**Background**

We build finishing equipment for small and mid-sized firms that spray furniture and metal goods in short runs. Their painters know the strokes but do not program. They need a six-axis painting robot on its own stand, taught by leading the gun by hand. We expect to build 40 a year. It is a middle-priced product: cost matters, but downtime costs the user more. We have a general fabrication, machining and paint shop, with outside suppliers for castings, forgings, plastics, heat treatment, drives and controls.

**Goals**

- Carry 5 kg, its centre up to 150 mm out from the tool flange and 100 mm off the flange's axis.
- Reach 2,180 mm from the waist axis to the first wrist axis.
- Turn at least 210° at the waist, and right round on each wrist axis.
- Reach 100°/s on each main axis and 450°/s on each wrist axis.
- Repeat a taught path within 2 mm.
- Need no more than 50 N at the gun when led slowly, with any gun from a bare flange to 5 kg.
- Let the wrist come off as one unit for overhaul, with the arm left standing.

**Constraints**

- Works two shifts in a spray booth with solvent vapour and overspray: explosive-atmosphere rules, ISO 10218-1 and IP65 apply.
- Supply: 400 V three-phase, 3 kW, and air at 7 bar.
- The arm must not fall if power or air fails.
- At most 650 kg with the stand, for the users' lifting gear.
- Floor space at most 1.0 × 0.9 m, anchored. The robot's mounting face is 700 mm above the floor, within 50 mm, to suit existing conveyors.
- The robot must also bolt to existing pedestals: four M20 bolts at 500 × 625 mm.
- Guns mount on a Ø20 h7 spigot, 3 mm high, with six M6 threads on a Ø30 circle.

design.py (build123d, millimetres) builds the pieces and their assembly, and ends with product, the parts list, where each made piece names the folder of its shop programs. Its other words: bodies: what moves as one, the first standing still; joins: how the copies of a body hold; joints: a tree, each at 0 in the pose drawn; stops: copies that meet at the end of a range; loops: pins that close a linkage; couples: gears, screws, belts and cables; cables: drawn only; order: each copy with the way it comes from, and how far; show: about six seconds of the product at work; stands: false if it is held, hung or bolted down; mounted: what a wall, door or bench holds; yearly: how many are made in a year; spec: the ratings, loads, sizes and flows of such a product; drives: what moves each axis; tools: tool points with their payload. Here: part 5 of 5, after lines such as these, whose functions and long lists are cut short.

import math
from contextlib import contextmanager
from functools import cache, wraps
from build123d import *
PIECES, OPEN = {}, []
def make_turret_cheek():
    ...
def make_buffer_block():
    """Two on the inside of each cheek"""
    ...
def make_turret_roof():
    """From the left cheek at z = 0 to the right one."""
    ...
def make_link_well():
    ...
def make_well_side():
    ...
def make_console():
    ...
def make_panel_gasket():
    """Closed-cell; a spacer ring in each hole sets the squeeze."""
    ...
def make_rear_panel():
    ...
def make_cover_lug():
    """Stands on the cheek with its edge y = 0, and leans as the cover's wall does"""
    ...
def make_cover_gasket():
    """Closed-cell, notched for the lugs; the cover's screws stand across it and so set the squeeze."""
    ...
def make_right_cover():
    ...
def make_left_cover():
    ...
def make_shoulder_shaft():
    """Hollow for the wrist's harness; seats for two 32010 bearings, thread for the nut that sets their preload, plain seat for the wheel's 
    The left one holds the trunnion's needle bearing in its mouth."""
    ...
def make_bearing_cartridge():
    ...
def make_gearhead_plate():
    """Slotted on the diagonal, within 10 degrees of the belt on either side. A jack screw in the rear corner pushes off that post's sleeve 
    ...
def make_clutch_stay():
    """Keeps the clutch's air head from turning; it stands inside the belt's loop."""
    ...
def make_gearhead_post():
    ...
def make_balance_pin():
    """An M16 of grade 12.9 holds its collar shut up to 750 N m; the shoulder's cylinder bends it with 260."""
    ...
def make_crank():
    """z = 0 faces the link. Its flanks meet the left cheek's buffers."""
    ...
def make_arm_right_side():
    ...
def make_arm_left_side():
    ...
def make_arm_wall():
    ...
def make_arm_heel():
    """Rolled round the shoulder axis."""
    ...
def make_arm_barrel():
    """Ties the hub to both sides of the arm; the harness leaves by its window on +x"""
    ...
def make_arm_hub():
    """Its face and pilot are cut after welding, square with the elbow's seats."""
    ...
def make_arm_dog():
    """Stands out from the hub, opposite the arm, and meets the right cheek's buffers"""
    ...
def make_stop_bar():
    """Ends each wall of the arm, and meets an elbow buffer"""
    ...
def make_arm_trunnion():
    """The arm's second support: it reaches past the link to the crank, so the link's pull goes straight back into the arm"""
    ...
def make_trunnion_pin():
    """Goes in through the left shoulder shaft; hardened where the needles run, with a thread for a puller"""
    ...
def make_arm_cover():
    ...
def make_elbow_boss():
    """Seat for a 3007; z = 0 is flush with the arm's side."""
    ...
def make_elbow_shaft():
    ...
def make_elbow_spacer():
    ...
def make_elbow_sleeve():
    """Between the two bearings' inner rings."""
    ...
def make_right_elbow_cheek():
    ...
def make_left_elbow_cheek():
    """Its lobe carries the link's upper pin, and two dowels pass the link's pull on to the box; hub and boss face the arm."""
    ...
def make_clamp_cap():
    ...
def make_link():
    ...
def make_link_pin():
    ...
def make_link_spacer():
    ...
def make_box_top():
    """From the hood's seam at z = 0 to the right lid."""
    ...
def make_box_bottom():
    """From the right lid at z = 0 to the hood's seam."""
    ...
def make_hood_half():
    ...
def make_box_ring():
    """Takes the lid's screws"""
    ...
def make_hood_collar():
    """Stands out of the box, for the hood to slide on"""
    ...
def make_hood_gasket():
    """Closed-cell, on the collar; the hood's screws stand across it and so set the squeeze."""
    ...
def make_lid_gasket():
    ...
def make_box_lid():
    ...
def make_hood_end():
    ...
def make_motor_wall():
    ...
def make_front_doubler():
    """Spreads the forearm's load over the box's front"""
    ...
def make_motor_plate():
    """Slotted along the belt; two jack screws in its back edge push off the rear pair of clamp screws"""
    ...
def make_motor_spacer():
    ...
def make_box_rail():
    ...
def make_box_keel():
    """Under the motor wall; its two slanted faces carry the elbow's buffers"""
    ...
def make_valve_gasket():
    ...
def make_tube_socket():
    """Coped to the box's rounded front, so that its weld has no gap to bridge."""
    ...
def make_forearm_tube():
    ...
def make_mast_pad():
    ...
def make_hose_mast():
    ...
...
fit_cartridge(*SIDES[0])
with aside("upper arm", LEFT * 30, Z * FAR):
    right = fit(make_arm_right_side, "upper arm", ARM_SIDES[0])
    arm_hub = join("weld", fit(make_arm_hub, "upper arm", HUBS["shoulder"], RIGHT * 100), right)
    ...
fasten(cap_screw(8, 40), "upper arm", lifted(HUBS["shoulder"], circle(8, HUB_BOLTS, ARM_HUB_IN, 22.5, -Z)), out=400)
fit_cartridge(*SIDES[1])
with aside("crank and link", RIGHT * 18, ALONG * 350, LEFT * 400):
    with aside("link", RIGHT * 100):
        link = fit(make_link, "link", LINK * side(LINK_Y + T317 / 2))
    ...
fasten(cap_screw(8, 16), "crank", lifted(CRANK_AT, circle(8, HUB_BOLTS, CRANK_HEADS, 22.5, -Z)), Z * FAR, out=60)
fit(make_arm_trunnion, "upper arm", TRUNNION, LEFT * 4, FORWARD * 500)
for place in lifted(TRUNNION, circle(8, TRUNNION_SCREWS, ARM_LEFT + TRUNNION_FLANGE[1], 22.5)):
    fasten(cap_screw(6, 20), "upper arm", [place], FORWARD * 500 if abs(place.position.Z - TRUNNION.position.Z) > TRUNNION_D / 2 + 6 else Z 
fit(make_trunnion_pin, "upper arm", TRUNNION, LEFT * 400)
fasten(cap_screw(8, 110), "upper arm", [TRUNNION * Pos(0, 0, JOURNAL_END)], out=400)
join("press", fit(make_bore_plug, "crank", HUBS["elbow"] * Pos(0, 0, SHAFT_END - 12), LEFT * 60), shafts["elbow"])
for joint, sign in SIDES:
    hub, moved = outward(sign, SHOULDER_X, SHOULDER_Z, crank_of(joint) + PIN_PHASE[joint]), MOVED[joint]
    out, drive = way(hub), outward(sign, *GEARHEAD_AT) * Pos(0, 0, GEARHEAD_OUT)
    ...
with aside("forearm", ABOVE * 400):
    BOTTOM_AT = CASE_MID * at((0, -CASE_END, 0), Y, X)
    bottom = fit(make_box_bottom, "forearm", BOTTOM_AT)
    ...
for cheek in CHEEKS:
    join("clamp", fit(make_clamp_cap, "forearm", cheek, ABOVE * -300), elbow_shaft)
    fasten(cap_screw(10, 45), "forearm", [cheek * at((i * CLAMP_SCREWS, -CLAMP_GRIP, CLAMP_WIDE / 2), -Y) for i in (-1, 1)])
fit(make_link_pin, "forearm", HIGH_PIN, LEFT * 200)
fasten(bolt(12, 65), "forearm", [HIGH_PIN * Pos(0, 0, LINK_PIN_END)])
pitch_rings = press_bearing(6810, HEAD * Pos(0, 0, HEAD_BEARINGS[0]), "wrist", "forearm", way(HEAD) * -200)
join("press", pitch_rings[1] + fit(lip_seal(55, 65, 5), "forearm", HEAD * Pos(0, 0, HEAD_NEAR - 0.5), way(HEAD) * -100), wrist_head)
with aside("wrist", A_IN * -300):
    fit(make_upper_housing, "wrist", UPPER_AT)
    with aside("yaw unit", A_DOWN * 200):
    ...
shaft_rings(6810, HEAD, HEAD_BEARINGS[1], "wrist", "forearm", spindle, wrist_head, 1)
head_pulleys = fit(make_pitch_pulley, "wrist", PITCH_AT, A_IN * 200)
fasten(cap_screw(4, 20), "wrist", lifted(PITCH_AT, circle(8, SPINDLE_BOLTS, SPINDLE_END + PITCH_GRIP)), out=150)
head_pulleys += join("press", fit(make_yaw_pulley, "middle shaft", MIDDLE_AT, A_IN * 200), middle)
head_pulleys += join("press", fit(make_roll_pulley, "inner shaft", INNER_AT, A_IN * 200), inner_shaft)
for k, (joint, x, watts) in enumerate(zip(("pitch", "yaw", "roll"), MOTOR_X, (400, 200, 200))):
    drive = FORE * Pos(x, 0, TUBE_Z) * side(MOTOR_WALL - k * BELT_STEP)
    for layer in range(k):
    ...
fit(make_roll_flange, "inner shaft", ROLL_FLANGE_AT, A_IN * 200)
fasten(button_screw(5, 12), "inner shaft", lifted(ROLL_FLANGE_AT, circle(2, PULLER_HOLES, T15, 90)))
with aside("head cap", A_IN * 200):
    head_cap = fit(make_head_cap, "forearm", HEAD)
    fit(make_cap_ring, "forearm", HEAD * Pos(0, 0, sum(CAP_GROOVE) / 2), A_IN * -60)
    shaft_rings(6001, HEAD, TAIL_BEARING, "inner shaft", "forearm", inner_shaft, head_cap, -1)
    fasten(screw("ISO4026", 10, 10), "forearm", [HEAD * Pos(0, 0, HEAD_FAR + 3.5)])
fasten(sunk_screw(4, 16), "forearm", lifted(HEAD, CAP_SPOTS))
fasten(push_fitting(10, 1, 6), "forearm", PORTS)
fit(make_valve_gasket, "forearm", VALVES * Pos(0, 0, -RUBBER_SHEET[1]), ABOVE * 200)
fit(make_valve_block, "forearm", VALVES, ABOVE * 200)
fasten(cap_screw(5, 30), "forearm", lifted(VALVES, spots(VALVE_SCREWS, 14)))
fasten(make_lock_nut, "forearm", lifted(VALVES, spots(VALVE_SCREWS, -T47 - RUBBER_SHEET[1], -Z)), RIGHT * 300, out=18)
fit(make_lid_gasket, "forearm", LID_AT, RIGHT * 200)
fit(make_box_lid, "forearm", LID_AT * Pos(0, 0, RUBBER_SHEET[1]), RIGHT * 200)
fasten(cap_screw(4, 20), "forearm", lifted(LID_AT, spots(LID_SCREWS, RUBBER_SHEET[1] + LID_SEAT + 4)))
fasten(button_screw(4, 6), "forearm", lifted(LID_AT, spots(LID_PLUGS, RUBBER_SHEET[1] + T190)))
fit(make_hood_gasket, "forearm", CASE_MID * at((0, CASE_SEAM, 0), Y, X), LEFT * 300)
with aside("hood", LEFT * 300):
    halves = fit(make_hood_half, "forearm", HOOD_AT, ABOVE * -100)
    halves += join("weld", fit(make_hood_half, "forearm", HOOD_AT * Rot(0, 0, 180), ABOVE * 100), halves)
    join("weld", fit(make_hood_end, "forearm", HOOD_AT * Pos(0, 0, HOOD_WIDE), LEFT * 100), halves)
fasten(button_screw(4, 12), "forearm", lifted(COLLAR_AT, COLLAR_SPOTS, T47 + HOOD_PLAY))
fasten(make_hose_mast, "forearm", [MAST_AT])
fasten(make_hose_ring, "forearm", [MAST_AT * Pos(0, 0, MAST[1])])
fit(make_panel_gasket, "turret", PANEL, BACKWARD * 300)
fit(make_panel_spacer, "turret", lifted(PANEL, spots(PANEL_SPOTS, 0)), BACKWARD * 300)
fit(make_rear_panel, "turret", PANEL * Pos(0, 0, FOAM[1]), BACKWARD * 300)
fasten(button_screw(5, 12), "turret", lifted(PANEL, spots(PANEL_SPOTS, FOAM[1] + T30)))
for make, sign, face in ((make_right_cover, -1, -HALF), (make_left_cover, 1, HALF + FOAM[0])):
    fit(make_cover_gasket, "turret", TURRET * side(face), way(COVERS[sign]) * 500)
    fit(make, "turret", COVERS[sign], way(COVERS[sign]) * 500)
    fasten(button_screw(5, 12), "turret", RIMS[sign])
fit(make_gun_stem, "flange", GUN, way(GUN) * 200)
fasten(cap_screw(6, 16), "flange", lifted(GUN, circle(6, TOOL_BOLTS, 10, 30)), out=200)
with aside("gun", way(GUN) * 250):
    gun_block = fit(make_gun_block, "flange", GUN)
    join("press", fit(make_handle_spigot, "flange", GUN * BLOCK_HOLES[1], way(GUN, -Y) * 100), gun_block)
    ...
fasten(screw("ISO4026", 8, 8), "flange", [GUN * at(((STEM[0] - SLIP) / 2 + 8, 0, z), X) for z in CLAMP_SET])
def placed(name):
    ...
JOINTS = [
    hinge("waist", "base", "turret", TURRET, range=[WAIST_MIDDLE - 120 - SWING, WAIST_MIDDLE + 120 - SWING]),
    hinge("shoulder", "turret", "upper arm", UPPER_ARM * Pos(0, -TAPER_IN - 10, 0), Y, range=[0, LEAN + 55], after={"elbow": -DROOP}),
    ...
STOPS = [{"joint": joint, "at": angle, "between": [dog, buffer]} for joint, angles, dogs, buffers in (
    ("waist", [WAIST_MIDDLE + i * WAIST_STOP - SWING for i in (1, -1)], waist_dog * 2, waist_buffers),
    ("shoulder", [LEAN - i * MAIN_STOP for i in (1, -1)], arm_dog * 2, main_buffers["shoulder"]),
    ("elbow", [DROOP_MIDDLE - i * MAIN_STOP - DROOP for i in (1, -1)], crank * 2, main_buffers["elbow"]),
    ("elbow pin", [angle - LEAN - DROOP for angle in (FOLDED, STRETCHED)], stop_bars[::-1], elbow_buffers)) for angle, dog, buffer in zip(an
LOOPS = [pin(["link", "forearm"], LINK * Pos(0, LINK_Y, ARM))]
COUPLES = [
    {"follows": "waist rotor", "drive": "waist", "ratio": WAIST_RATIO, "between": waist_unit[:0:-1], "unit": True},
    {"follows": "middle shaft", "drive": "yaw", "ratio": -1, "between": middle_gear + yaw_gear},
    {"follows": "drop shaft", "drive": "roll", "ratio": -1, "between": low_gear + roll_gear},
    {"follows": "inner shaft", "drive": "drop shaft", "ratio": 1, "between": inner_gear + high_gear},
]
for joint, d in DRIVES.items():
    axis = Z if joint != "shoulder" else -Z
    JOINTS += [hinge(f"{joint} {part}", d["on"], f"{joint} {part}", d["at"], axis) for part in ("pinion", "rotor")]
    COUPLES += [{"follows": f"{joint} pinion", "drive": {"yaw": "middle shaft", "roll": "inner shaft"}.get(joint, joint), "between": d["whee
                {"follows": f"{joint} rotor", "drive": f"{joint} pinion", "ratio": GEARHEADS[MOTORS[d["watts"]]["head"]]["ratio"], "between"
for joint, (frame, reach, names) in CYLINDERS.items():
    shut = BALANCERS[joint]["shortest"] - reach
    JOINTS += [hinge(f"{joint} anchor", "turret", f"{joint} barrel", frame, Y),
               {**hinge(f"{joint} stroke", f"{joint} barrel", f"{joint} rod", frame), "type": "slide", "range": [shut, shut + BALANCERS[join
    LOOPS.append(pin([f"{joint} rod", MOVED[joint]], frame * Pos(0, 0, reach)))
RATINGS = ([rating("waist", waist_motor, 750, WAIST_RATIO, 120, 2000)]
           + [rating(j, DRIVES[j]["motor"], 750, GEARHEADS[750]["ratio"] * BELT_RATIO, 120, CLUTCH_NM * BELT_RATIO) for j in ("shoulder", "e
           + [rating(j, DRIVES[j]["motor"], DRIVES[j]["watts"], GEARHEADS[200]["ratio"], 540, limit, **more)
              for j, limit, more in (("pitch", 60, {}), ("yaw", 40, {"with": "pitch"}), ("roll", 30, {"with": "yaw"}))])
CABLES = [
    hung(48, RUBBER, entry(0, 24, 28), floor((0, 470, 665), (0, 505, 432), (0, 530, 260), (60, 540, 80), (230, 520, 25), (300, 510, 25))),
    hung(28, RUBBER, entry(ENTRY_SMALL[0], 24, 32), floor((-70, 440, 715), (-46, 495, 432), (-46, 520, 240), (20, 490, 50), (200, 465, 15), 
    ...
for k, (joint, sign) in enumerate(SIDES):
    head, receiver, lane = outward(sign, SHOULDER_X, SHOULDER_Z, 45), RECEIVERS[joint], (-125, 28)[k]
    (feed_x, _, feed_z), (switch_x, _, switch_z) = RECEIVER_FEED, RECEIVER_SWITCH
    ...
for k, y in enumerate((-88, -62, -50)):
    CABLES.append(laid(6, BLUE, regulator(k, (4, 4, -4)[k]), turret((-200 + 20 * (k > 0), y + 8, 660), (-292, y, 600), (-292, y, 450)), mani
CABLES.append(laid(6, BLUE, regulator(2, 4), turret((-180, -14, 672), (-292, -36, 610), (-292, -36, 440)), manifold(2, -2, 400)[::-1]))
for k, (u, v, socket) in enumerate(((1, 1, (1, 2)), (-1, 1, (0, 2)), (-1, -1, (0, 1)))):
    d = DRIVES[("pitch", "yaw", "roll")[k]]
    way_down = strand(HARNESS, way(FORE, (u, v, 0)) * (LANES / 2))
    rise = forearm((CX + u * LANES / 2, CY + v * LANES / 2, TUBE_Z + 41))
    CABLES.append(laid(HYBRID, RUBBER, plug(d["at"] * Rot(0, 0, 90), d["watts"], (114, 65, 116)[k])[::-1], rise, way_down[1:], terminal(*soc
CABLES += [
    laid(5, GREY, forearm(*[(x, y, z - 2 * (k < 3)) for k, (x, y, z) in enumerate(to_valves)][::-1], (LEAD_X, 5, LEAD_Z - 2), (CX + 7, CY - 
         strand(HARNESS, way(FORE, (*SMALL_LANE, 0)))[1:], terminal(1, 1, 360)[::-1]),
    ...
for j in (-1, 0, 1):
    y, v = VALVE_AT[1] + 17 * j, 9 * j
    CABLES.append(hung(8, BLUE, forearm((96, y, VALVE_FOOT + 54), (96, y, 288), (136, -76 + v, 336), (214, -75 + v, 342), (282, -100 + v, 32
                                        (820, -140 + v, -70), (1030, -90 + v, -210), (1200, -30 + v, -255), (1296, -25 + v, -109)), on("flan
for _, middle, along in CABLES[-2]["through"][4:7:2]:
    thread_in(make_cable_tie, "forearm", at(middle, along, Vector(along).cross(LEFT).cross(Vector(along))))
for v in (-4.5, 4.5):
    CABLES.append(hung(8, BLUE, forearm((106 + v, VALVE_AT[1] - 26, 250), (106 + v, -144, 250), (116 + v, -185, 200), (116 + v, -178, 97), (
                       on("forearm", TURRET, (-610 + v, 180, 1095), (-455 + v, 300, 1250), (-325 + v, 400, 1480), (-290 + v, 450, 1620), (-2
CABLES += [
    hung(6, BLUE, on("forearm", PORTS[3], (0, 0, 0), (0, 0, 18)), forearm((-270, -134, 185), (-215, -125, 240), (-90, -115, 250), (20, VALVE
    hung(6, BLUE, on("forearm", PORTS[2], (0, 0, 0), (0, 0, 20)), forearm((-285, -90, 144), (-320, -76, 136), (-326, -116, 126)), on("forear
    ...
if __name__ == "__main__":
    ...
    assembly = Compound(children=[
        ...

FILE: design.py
        *[place * make_turret_cheek() for place in make_turret_cheek.places],  # Turret cheek
        *[place * make_buffer_block() for place in make_buffer_block.places],  # Buffer block
        *[place * make_turret_roof() for place in make_turret_roof.places],  # Turret roof
        *[place * make_link_well() for place in make_link_well.places],  # Link well
        *[place * make_well_side() for place in make_well_side.places],  # Well side
        *[place * make_console() for place in make_console.places],  # Console
        *[place * make_panel_gasket() for place in make_panel_gasket.places],  # Panel gasket
        *[place * make_rear_panel() for place in make_rear_panel.places],  # Rear panel
        *[place * make_cover_lug() for place in make_cover_lug.places],  # Cover lug
        *[place * make_cover_gasket() for place in make_cover_gasket.places],  # Cover gasket
        *[place * make_right_cover() for place in make_right_cover.places],  # Right cover
        *[place * make_left_cover() for place in make_left_cover.places],  # Left cover
        *[place * make_shoulder_shaft() for place in make_shoulder_shaft.places],  # Shoulder shaft
        *[place * make_bearing_cartridge() for place in make_bearing_cartridge.places],  # Bearing cartridge
        *placed("Shoulder wheel"),  # Shoulder wheel
        *placed("Shoulder pinion"),  # Shoulder pinion
        *[place * make_gearhead_plate() for place in make_gearhead_plate.places],  # Gearhead plate
        *[place * make_clutch_stay() for place in make_clutch_stay.places],  # Clutch stay
        *[place * make_gearhead_post() for place in make_gearhead_post.places],  # Gearhead post
        *[place * make_balance_pin() for place in make_balance_pin.places],  # Balance pin
        *[place * make_crank() for place in make_crank.places],  # Crank
        *[place * make_arm_right_side() for place in make_arm_right_side.places],  # Arm right side
        *[place * make_arm_left_side() for place in make_arm_left_side.places],  # Arm left side
        *[place * make_arm_wall() for place in make_arm_wall.places],  # Arm wall
        *[place * make_arm_heel() for place in make_arm_heel.places],  # Arm heel
        *[place * make_arm_barrel() for place in make_arm_barrel.places],  # Arm barrel
        *[place * make_arm_hub() for place in make_arm_hub.places],  # Arm hub
        *[place * make_arm_dog() for place in make_arm_dog.places],  # Arm dog
        *[place * make_stop_bar() for place in make_stop_bar.places],  # Stop bar
        *[place * make_arm_trunnion() for place in make_arm_trunnion.places],  # Arm trunnion
        *[place * make_trunnion_pin() for place in make_trunnion_pin.places],  # Trunnion pin
        *[place * make_arm_cover() for place in make_arm_cover.places],  # Arm cover
        *[place * make_elbow_boss() for place in make_elbow_boss.places],  # Elbow boss
        *[place * make_elbow_shaft() for place in make_elbow_shaft.places],  # Elbow shaft
        *[place * make_elbow_spacer() for place in make_elbow_spacer.places],  # Elbow spacer
        *[place * make_elbow_sleeve() for place in make_elbow_sleeve.places],  # Elbow sleeve
        *[place * make_right_elbow_cheek() for place in make_right_elbow_cheek.places],  # Right elbow cheek
        *[place * make_left_elbow_cheek() for place in make_left_elbow_cheek.places],  # Left elbow cheek
        *[place * make_clamp_cap() for place in make_clamp_cap.places],  # Clamp cap
        *[place * make_link() for place in make_link.places],  # Link
        *[place * make_link_pin() for place in make_link_pin.places],  # Link pin
        *[place * make_link_spacer() for place in make_link_spacer.places],  # Link spacer
        *[place * make_box_top() for place in make_box_top.places],  # Box top
        *[place * make_box_bottom() for place in make_box_bottom.places],  # Box bottom
        *[place * make_hood_half() for place in make_hood_half.places],  # Hood half
        *[place * make_box_ring() for place in make_box_ring.places],  # Box ring
        *[place * make_hood_collar() for place in make_hood_collar.places],  # Hood collar
        *[place * make_hood_gasket() for place in make_hood_gasket.places],  # Hood gasket
        *[place * make_lid_gasket() for place in make_lid_gasket.places],  # Lid gasket
        *[place * make_box_lid() for place in make_box_lid.places],  # Box lid
        *[place * make_hood_end() for place in make_hood_end.places],  # Hood end
        *[place * make_motor_wall() for place in make_motor_wall.places],  # Motor wall
        *[place * make_front_doubler() for place in make_front_doubler.places],  # Front doubler
        *[place * make_motor_plate() for place in make_motor_plate.places],  # Motor plate
        *[place * make_motor_spacer() for place in make_motor_spacer.places],  # Motor spacer
        *[place * make_box_rail() for place in make_box_rail.places],  # Box rail
        *[place * make_box_keel() for place in make_box_keel.places],  # Box keel
        *[place * make_valve_gasket() for place in make_valve_gasket.places],  # Valve gasket
        *[place * make_tube_socket() for place in make_tube_socket.places],  # Tube socket
        *[place * make_forearm_tube() for place in make_forearm_tube.places],  # Forearm tube
        *[place * make_mast_pad() for place in make_mast_pad.places],  # Mast pad
        *[place * make_hose_mast() for place in make_hose_mast.places],  # Hose mast
        *[place * make_drive_pulley() for place in make_drive_pulley.places],  # Drive pulley
        *[place * make_drive_flange() for place in make_drive_flange.places],  # Drive flange
        *[place * make_pitch_pulley() for place in make_pitch_pulley.places],  # Pitch pulley
        *[place * make_yaw_pulley() for place in make_yaw_pulley.places],  # Yaw pulley
        *[place * make_roll_pulley() for place in make_roll_pulley.places],  # Roll pulley
        *[place * make_roll_flange() for place in make_roll_flange.places],  # Roll flange
        *[place * make_wrist_head() for place in make_wrist_head.places],  # Wrist head
        *[place * make_head_cap() for place in make_head_cap.places],  # Head cap
        *[place * make_upper_housing() for place in make_upper_housing.places],  # Upper housing
        *[place * make_lower_housing() for place in make_lower_housing.places],  # Lower housing
        *[place * make_upper_lid() for place in make_upper_lid.places],  # Upper lid
        *[place * make_lower_lid() for place in make_lower_lid.places],  # Lower lid
        *[place * make_upper_gasket() for place in make_upper_gasket.places],  # Upper gasket
        *[place * make_lower_gasket() for place in make_lower_gasket.places],  # Lower gasket
        *[place * make_pitch_spindle() for place in make_pitch_spindle.places],  # Pitch spindle
        *[place * make_middle_shaft() for place in make_middle_shaft.places],  # Middle shaft
        *[place * make_inner_shaft() for place in make_inner_shaft.places],  # Inner shaft
        *[place * make_yaw_sleeve() for place in make_yaw_sleeve.places],  # Yaw sleeve
        *[place * make_yaw_spindle() for place in make_yaw_spindle.places],  # Yaw spindle
        *[place * make_drop_shaft() for place in make_drop_shaft.places],  # Drop shaft
        *[place * make_roll_nose() for place in make_roll_nose.places],  # Roll nose
        *[place * make_seal_cover() for place in make_seal_cover.places],  # Seal cover
        *[place * make_tool_flange() for place in make_tool_flange.places],  # Tool flange
        *[place * make_gun_stem() for place in make_gun_stem.places],  # Gun stem
        *[place * make_gun_block() for place in make_gun_block.places],  # Gun block
        *[place * make_handle_spigot() for place in make_handle_spigot.places],  # Handle spigot
        *[place * make_gun_plate() for place in make_gun_plate.places],  # Gun plate
        *placed("Lock nut M5"),  # Lock nut M5
        *placed("Cap O-ring"),  # Cap O-ring
        *placed("Shaft nut"),  # Shaft nut
        *placed("Wheel clamp"),  # Wheel clamp
        *placed("Needle bearing"),  # Needle bearing
        *placed("Trunnion bearing"),  # Trunnion bearing
        *placed("Thrust washer"),  # Thrust washer
        *placed("Shim 15"),  # Shim 15
        *placed("Shim 30"),  # Shim 30
        *placed("Shim 19"),  # Shim 19
        *placed("Waist buffer"),  # Waist buffer
        *placed("Arm buffer"),  # Arm buffer
        *placed("Crank buffer"),  # Crank buffer
        *placed("Elbow buffer"),  # Elbow buffer
        *placed("Waist reducer case"),  # Waist reducer case
        *placed("Waist reducer output"),  # Waist reducer output
        *placed("Waist reducer input"),  # Waist reducer input
        *placed("Teach clutch"),  # Teach clutch
        *placed("Clutch head"),  # Clutch head
        *placed("Cable seal"),  # Cable seal
        *placed("Bore plug"),  # Bore plug
        *placed("Heavy washer"),  # Heavy washer
        *placed("Anchor washer"),  # Anchor washer
        *placed("Post sleeve"),  # Post sleeve
        *placed("Earth lug"),  # Earth lug
        *placed("Panel spacer"),  # Panel spacer
        *placed("Encoder ring"),  # Encoder ring
        *placed("Encoder head"),  # Encoder head
        *placed("Lock valve"),  # Lock valve
        *placed("Air receiver"),  # Air receiver
        *placed("Purge outlet"),  # Purge outlet
        *placed("Cable entry"),  # Cable entry
        *placed("Cable clamp"),  # Cable clamp
        *placed("Shoulder belt"),  # Shoulder belt
        *placed("Pitch belt"),  # Pitch belt
        *placed("Yaw belt"),  # Yaw belt
        *placed("Roll belt"),  # Roll belt
        *placed("Mitre gear 30"),  # Mitre gear 30
        *placed("Mitre gear 18"),  # Mitre gear 18
        *placed("Terminal block"),  # Terminal block
        *placed("Air manifold"),  # Air manifold
        *placed("Earth bar"),  # Earth bar
        *placed("Regulator"),  # Regulator
        *placed("Teaching handle"),  # Teaching handle
        *placed("Ball plunger"),  # Ball plunger
        *placed("Valve block"),  # Valve block
        *placed("Hose ring"),  # Hose ring
        *placed("Cable tie"),  # Cable tie
        *placed("Spray gun"),  # Spray gun
        *placed("Wide washer"),  # Wide washer
        *placed("Link washer"),  # Link washer
        *placed("Stud M20x80"),  # Stud M20x80
        *placed("Washer M20"),  # Washer M20
        *placed("Nut M20"),  # Nut M20
        *placed("Bolt M20x40"),  # Bolt M20x40
        *placed("Cap screw M6x12"),  # Cap screw M6x12
        *placed("Cap screw M6x16"),  # Cap screw M6x16
        *placed("Button screw M6x20"),  # Button screw M6x20
        *placed("Bolt M12x35"),  # Bolt M12x35
        *placed("Cap screw M10x25"),  # Cap screw M10x25
        *placed("Dowel 10x36"),  # Dowel 10x36
        *placed("Cap screw M12x50"),  # Cap screw M12x50
        *placed("Gland M63"),  # Gland M63
        *placed("Gland nut M63"),  # Gland nut M63
        *placed("Gland M40"),  # Gland M40
        *placed("Gland nut M40"),  # Gland nut M40
        *placed("Air fitting M16"),  # Air fitting M16
        *placed("Button screw M6x16"),  # Button screw M6x16
        *placed("Button screw M6x12"),  # Button screw M6x12
        *placed("Cap screw M12x35"),  # Cap screw M12x35
        *placed("Button screw M8x25"),  # Button screw M8x25
        *placed("Air fitting M18"),  # Air fitting M18
        *placed("Motor 750 W"),  # Motor 750 W
        *placed("Rotor 750 W"),  # Rotor 750 W
        *placed("Cap screw M6x20"),  # Cap screw M6x20
        *placed("Cap screw M5x16"),  # Cap screw M5x16
        *placed("Dowel 10x24"),  # Dowel 10x24
        *placed("Lip seal 60"),  # Lip seal 60
        *placed("Cone 32010"),  # Cone 32010
        *placed("Cup 32010"),  # Cup 32010
        *placed("Cap screw M10x30"),  # Cap screw M10x30
        *placed("Sunk screw M6x20"),  # Sunk screw M6x20
        *placed("Inner ring 3007"),  # Inner ring 3007
        *placed("Outer ring 3007"),  # Outer ring 3007
        *placed("Button screw M4x10"),  # Button screw M4x10
        *placed("Cap screw M8x40"),  # Cap screw M8x40
        *placed("Inner ring 3204"),  # Inner ring 3204
        *placed("Outer ring 3204"),  # Outer ring 3204
        *placed("Bolt M8x20"),  # Bolt M8x20
        *placed("Nut M8"),  # Nut M8
        *placed("Bolt M12x55"),  # Bolt M12x55
        *placed("Cap screw M8x16"),  # Cap screw M8x16
        *placed("Cap screw M8x110"),  # Cap screw M8x110
        *placed("Gearhead 115 case"),  # Gearhead 115 case
        *placed("Gearhead 115 output"),  # Gearhead 115 output
        *placed("Gearhead 115 input"),  # Gearhead 115 input
        *placed("Sunk screw M8x25"),  # Sunk screw M8x25
        *placed("Bolt M8x25"),  # Bolt M8x25
        *placed("Cap screw M6x25"),  # Cap screw M6x25
        *placed("Cap screw M6x70"),  # Cap screw M6x70
        *placed("Cap screw M12x30"),  # Cap screw M12x30
        *placed("Bolt M12x40"),  # Bolt M12x40
        *placed("Cap screw M16x35"),  # Cap screw M16x35
        *placed("Shoulder balancer"),  # Shoulder balancer
        *placed("Shoulder balancer rod"),  # Shoulder balancer rod
        *placed("Washer M12"),  # Washer M12
        *placed("Bolt M12x16"),  # Bolt M12x16
        *placed("Cap screw M16x70"),  # Cap screw M16x70
        *placed("Elbow balancer"),  # Elbow balancer
        *placed("Elbow balancer rod"),  # Elbow balancer rod
        *placed("Cap screw M5x30"),  # Cap screw M5x30
        *placed("Dowel 8x28"),  # Dowel 8x28
        *placed("Washer M8"),  # Washer M8
        *placed("Bolt M8x12"),  # Bolt M8x12
        *placed("Cap screw M10x45"),  # Cap screw M10x45
        *placed("Bolt M12x65"),  # Bolt M12x65
        *placed("Inner ring 6810"),  # Inner ring 6810
        *placed("Outer ring 6810"),  # Outer ring 6810
        *placed("Lip seal 55"),  # Lip seal 55
        *placed("Inner ring 6004"),  # Inner ring 6004
        *placed("Outer ring 6004"),  # Outer ring 6004
        *placed("Inner ring 6804"),  # Inner ring 6804
        *placed("Outer ring 6804"),  # Outer ring 6804
        *placed("Lip seal 22"),  # Lip seal 22
        *placed("Button screw M3x8"),  # Button screw M3x8
        *placed("Circlip 20"),  # Circlip 20
        *placed("Inner ring 6808"),  # Inner ring 6808
        *placed("Outer ring 6808"),  # Outer ring 6808
        *placed("Lip seal 45"),  # Lip seal 45
        *placed("Circlip 40"),  # Circlip 40
        *placed("Inner ring 6906"),  # Inner ring 6906
        *placed("Outer ring 6906"),  # Outer ring 6906
        *placed("Cap screw M4x20"),  # Cap screw M4x20
        *placed("Gearhead 60 case"),  # Gearhead 60 case
        *placed("Gearhead 60 output"),  # Gearhead 60 output
        *placed("Gearhead 60 input"),  # Gearhead 60 input
        *placed("Sunk screw M5x16"),  # Sunk screw M5x16
        *placed("Bolt M4x35"),  # Bolt M4x35
        *placed("Button screw M5x12"),  # Button screw M5x12
        *placed("Washer M5"),  # Washer M5
        *placed("Cap screw M5x20"),  # Cap screw M5x20
        *placed("Motor 400 W"),  # Motor 400 W
        *placed("Rotor 400 W"),  # Rotor 400 W
        *placed("Cap screw M5x40"),  # Cap screw M5x40
        *placed("Motor 200 W"),  # Motor 200 W
        *placed("Rotor 200 W"),  # Rotor 200 W
        *placed("Cap screw M5x60"),  # Cap screw M5x60
        *placed("Inner ring 6001"),  # Inner ring 6001
        *placed("Outer ring 6001"),  # Outer ring 6001
        *placed("Set screw M10x10"),  # Set screw M10x10
        *placed("Sunk screw M4x16"),  # Sunk screw M4x16
        *placed("Air fitting M10"),  # Air fitting M10
        *placed("Button screw M4x6"),  # Button screw M4x6
        *placed("Button screw M4x12"),  # Button screw M4x12
        *placed("Set screw M8x8"),  # Set screw M8x8
    ])

product = {
    "name": "Six-axis painting robot on its stand",
    "yearly": 40,
    "pieces": {name: make.entry for name, make in PIECES.items()},
    "bodies": BODIES,
    "joins": JOINS,
    "joints": JOINTS,
    "stops": STOPS,
    "loops": LOOPS,
    "couples": COUPLES,
    "drives": RATINGS,
    "tools": [{"on": flange[0], "at": tuple(GUN.position), "payload_kg": 5}],
    "cables": CABLES,
    "order": STEPS[0],
    "stands": False,  # anchored through its feet
    "mounted": feet,
    "show": [{"move": {"shoulder": 60, "elbow": -25, "pitch": 10}, "seconds": 1.5},
             {"move": {"waist": -50, "shoulder": 75, "elbow": -5, "yaw": -45}, "seconds": 1.2},
             {"move": {"waist": 20, "yaw": 30, "roll": 90}, "seconds": 1.2},
             {"move": {"waist": -50, "shoulder": 65, "elbow": -35, "pitch": -20, "yaw": -45}, "seconds": 1.2},
             {"move": {"waist": 0, "shoulder": 0, "elbow": 0, "pitch": 0, "yaw": 0, "roll": 0}, "seconds": 1.6}],
    "spec": {"grams": 555000, "volts": 400, "watts": 3000, "ip": 65},
}
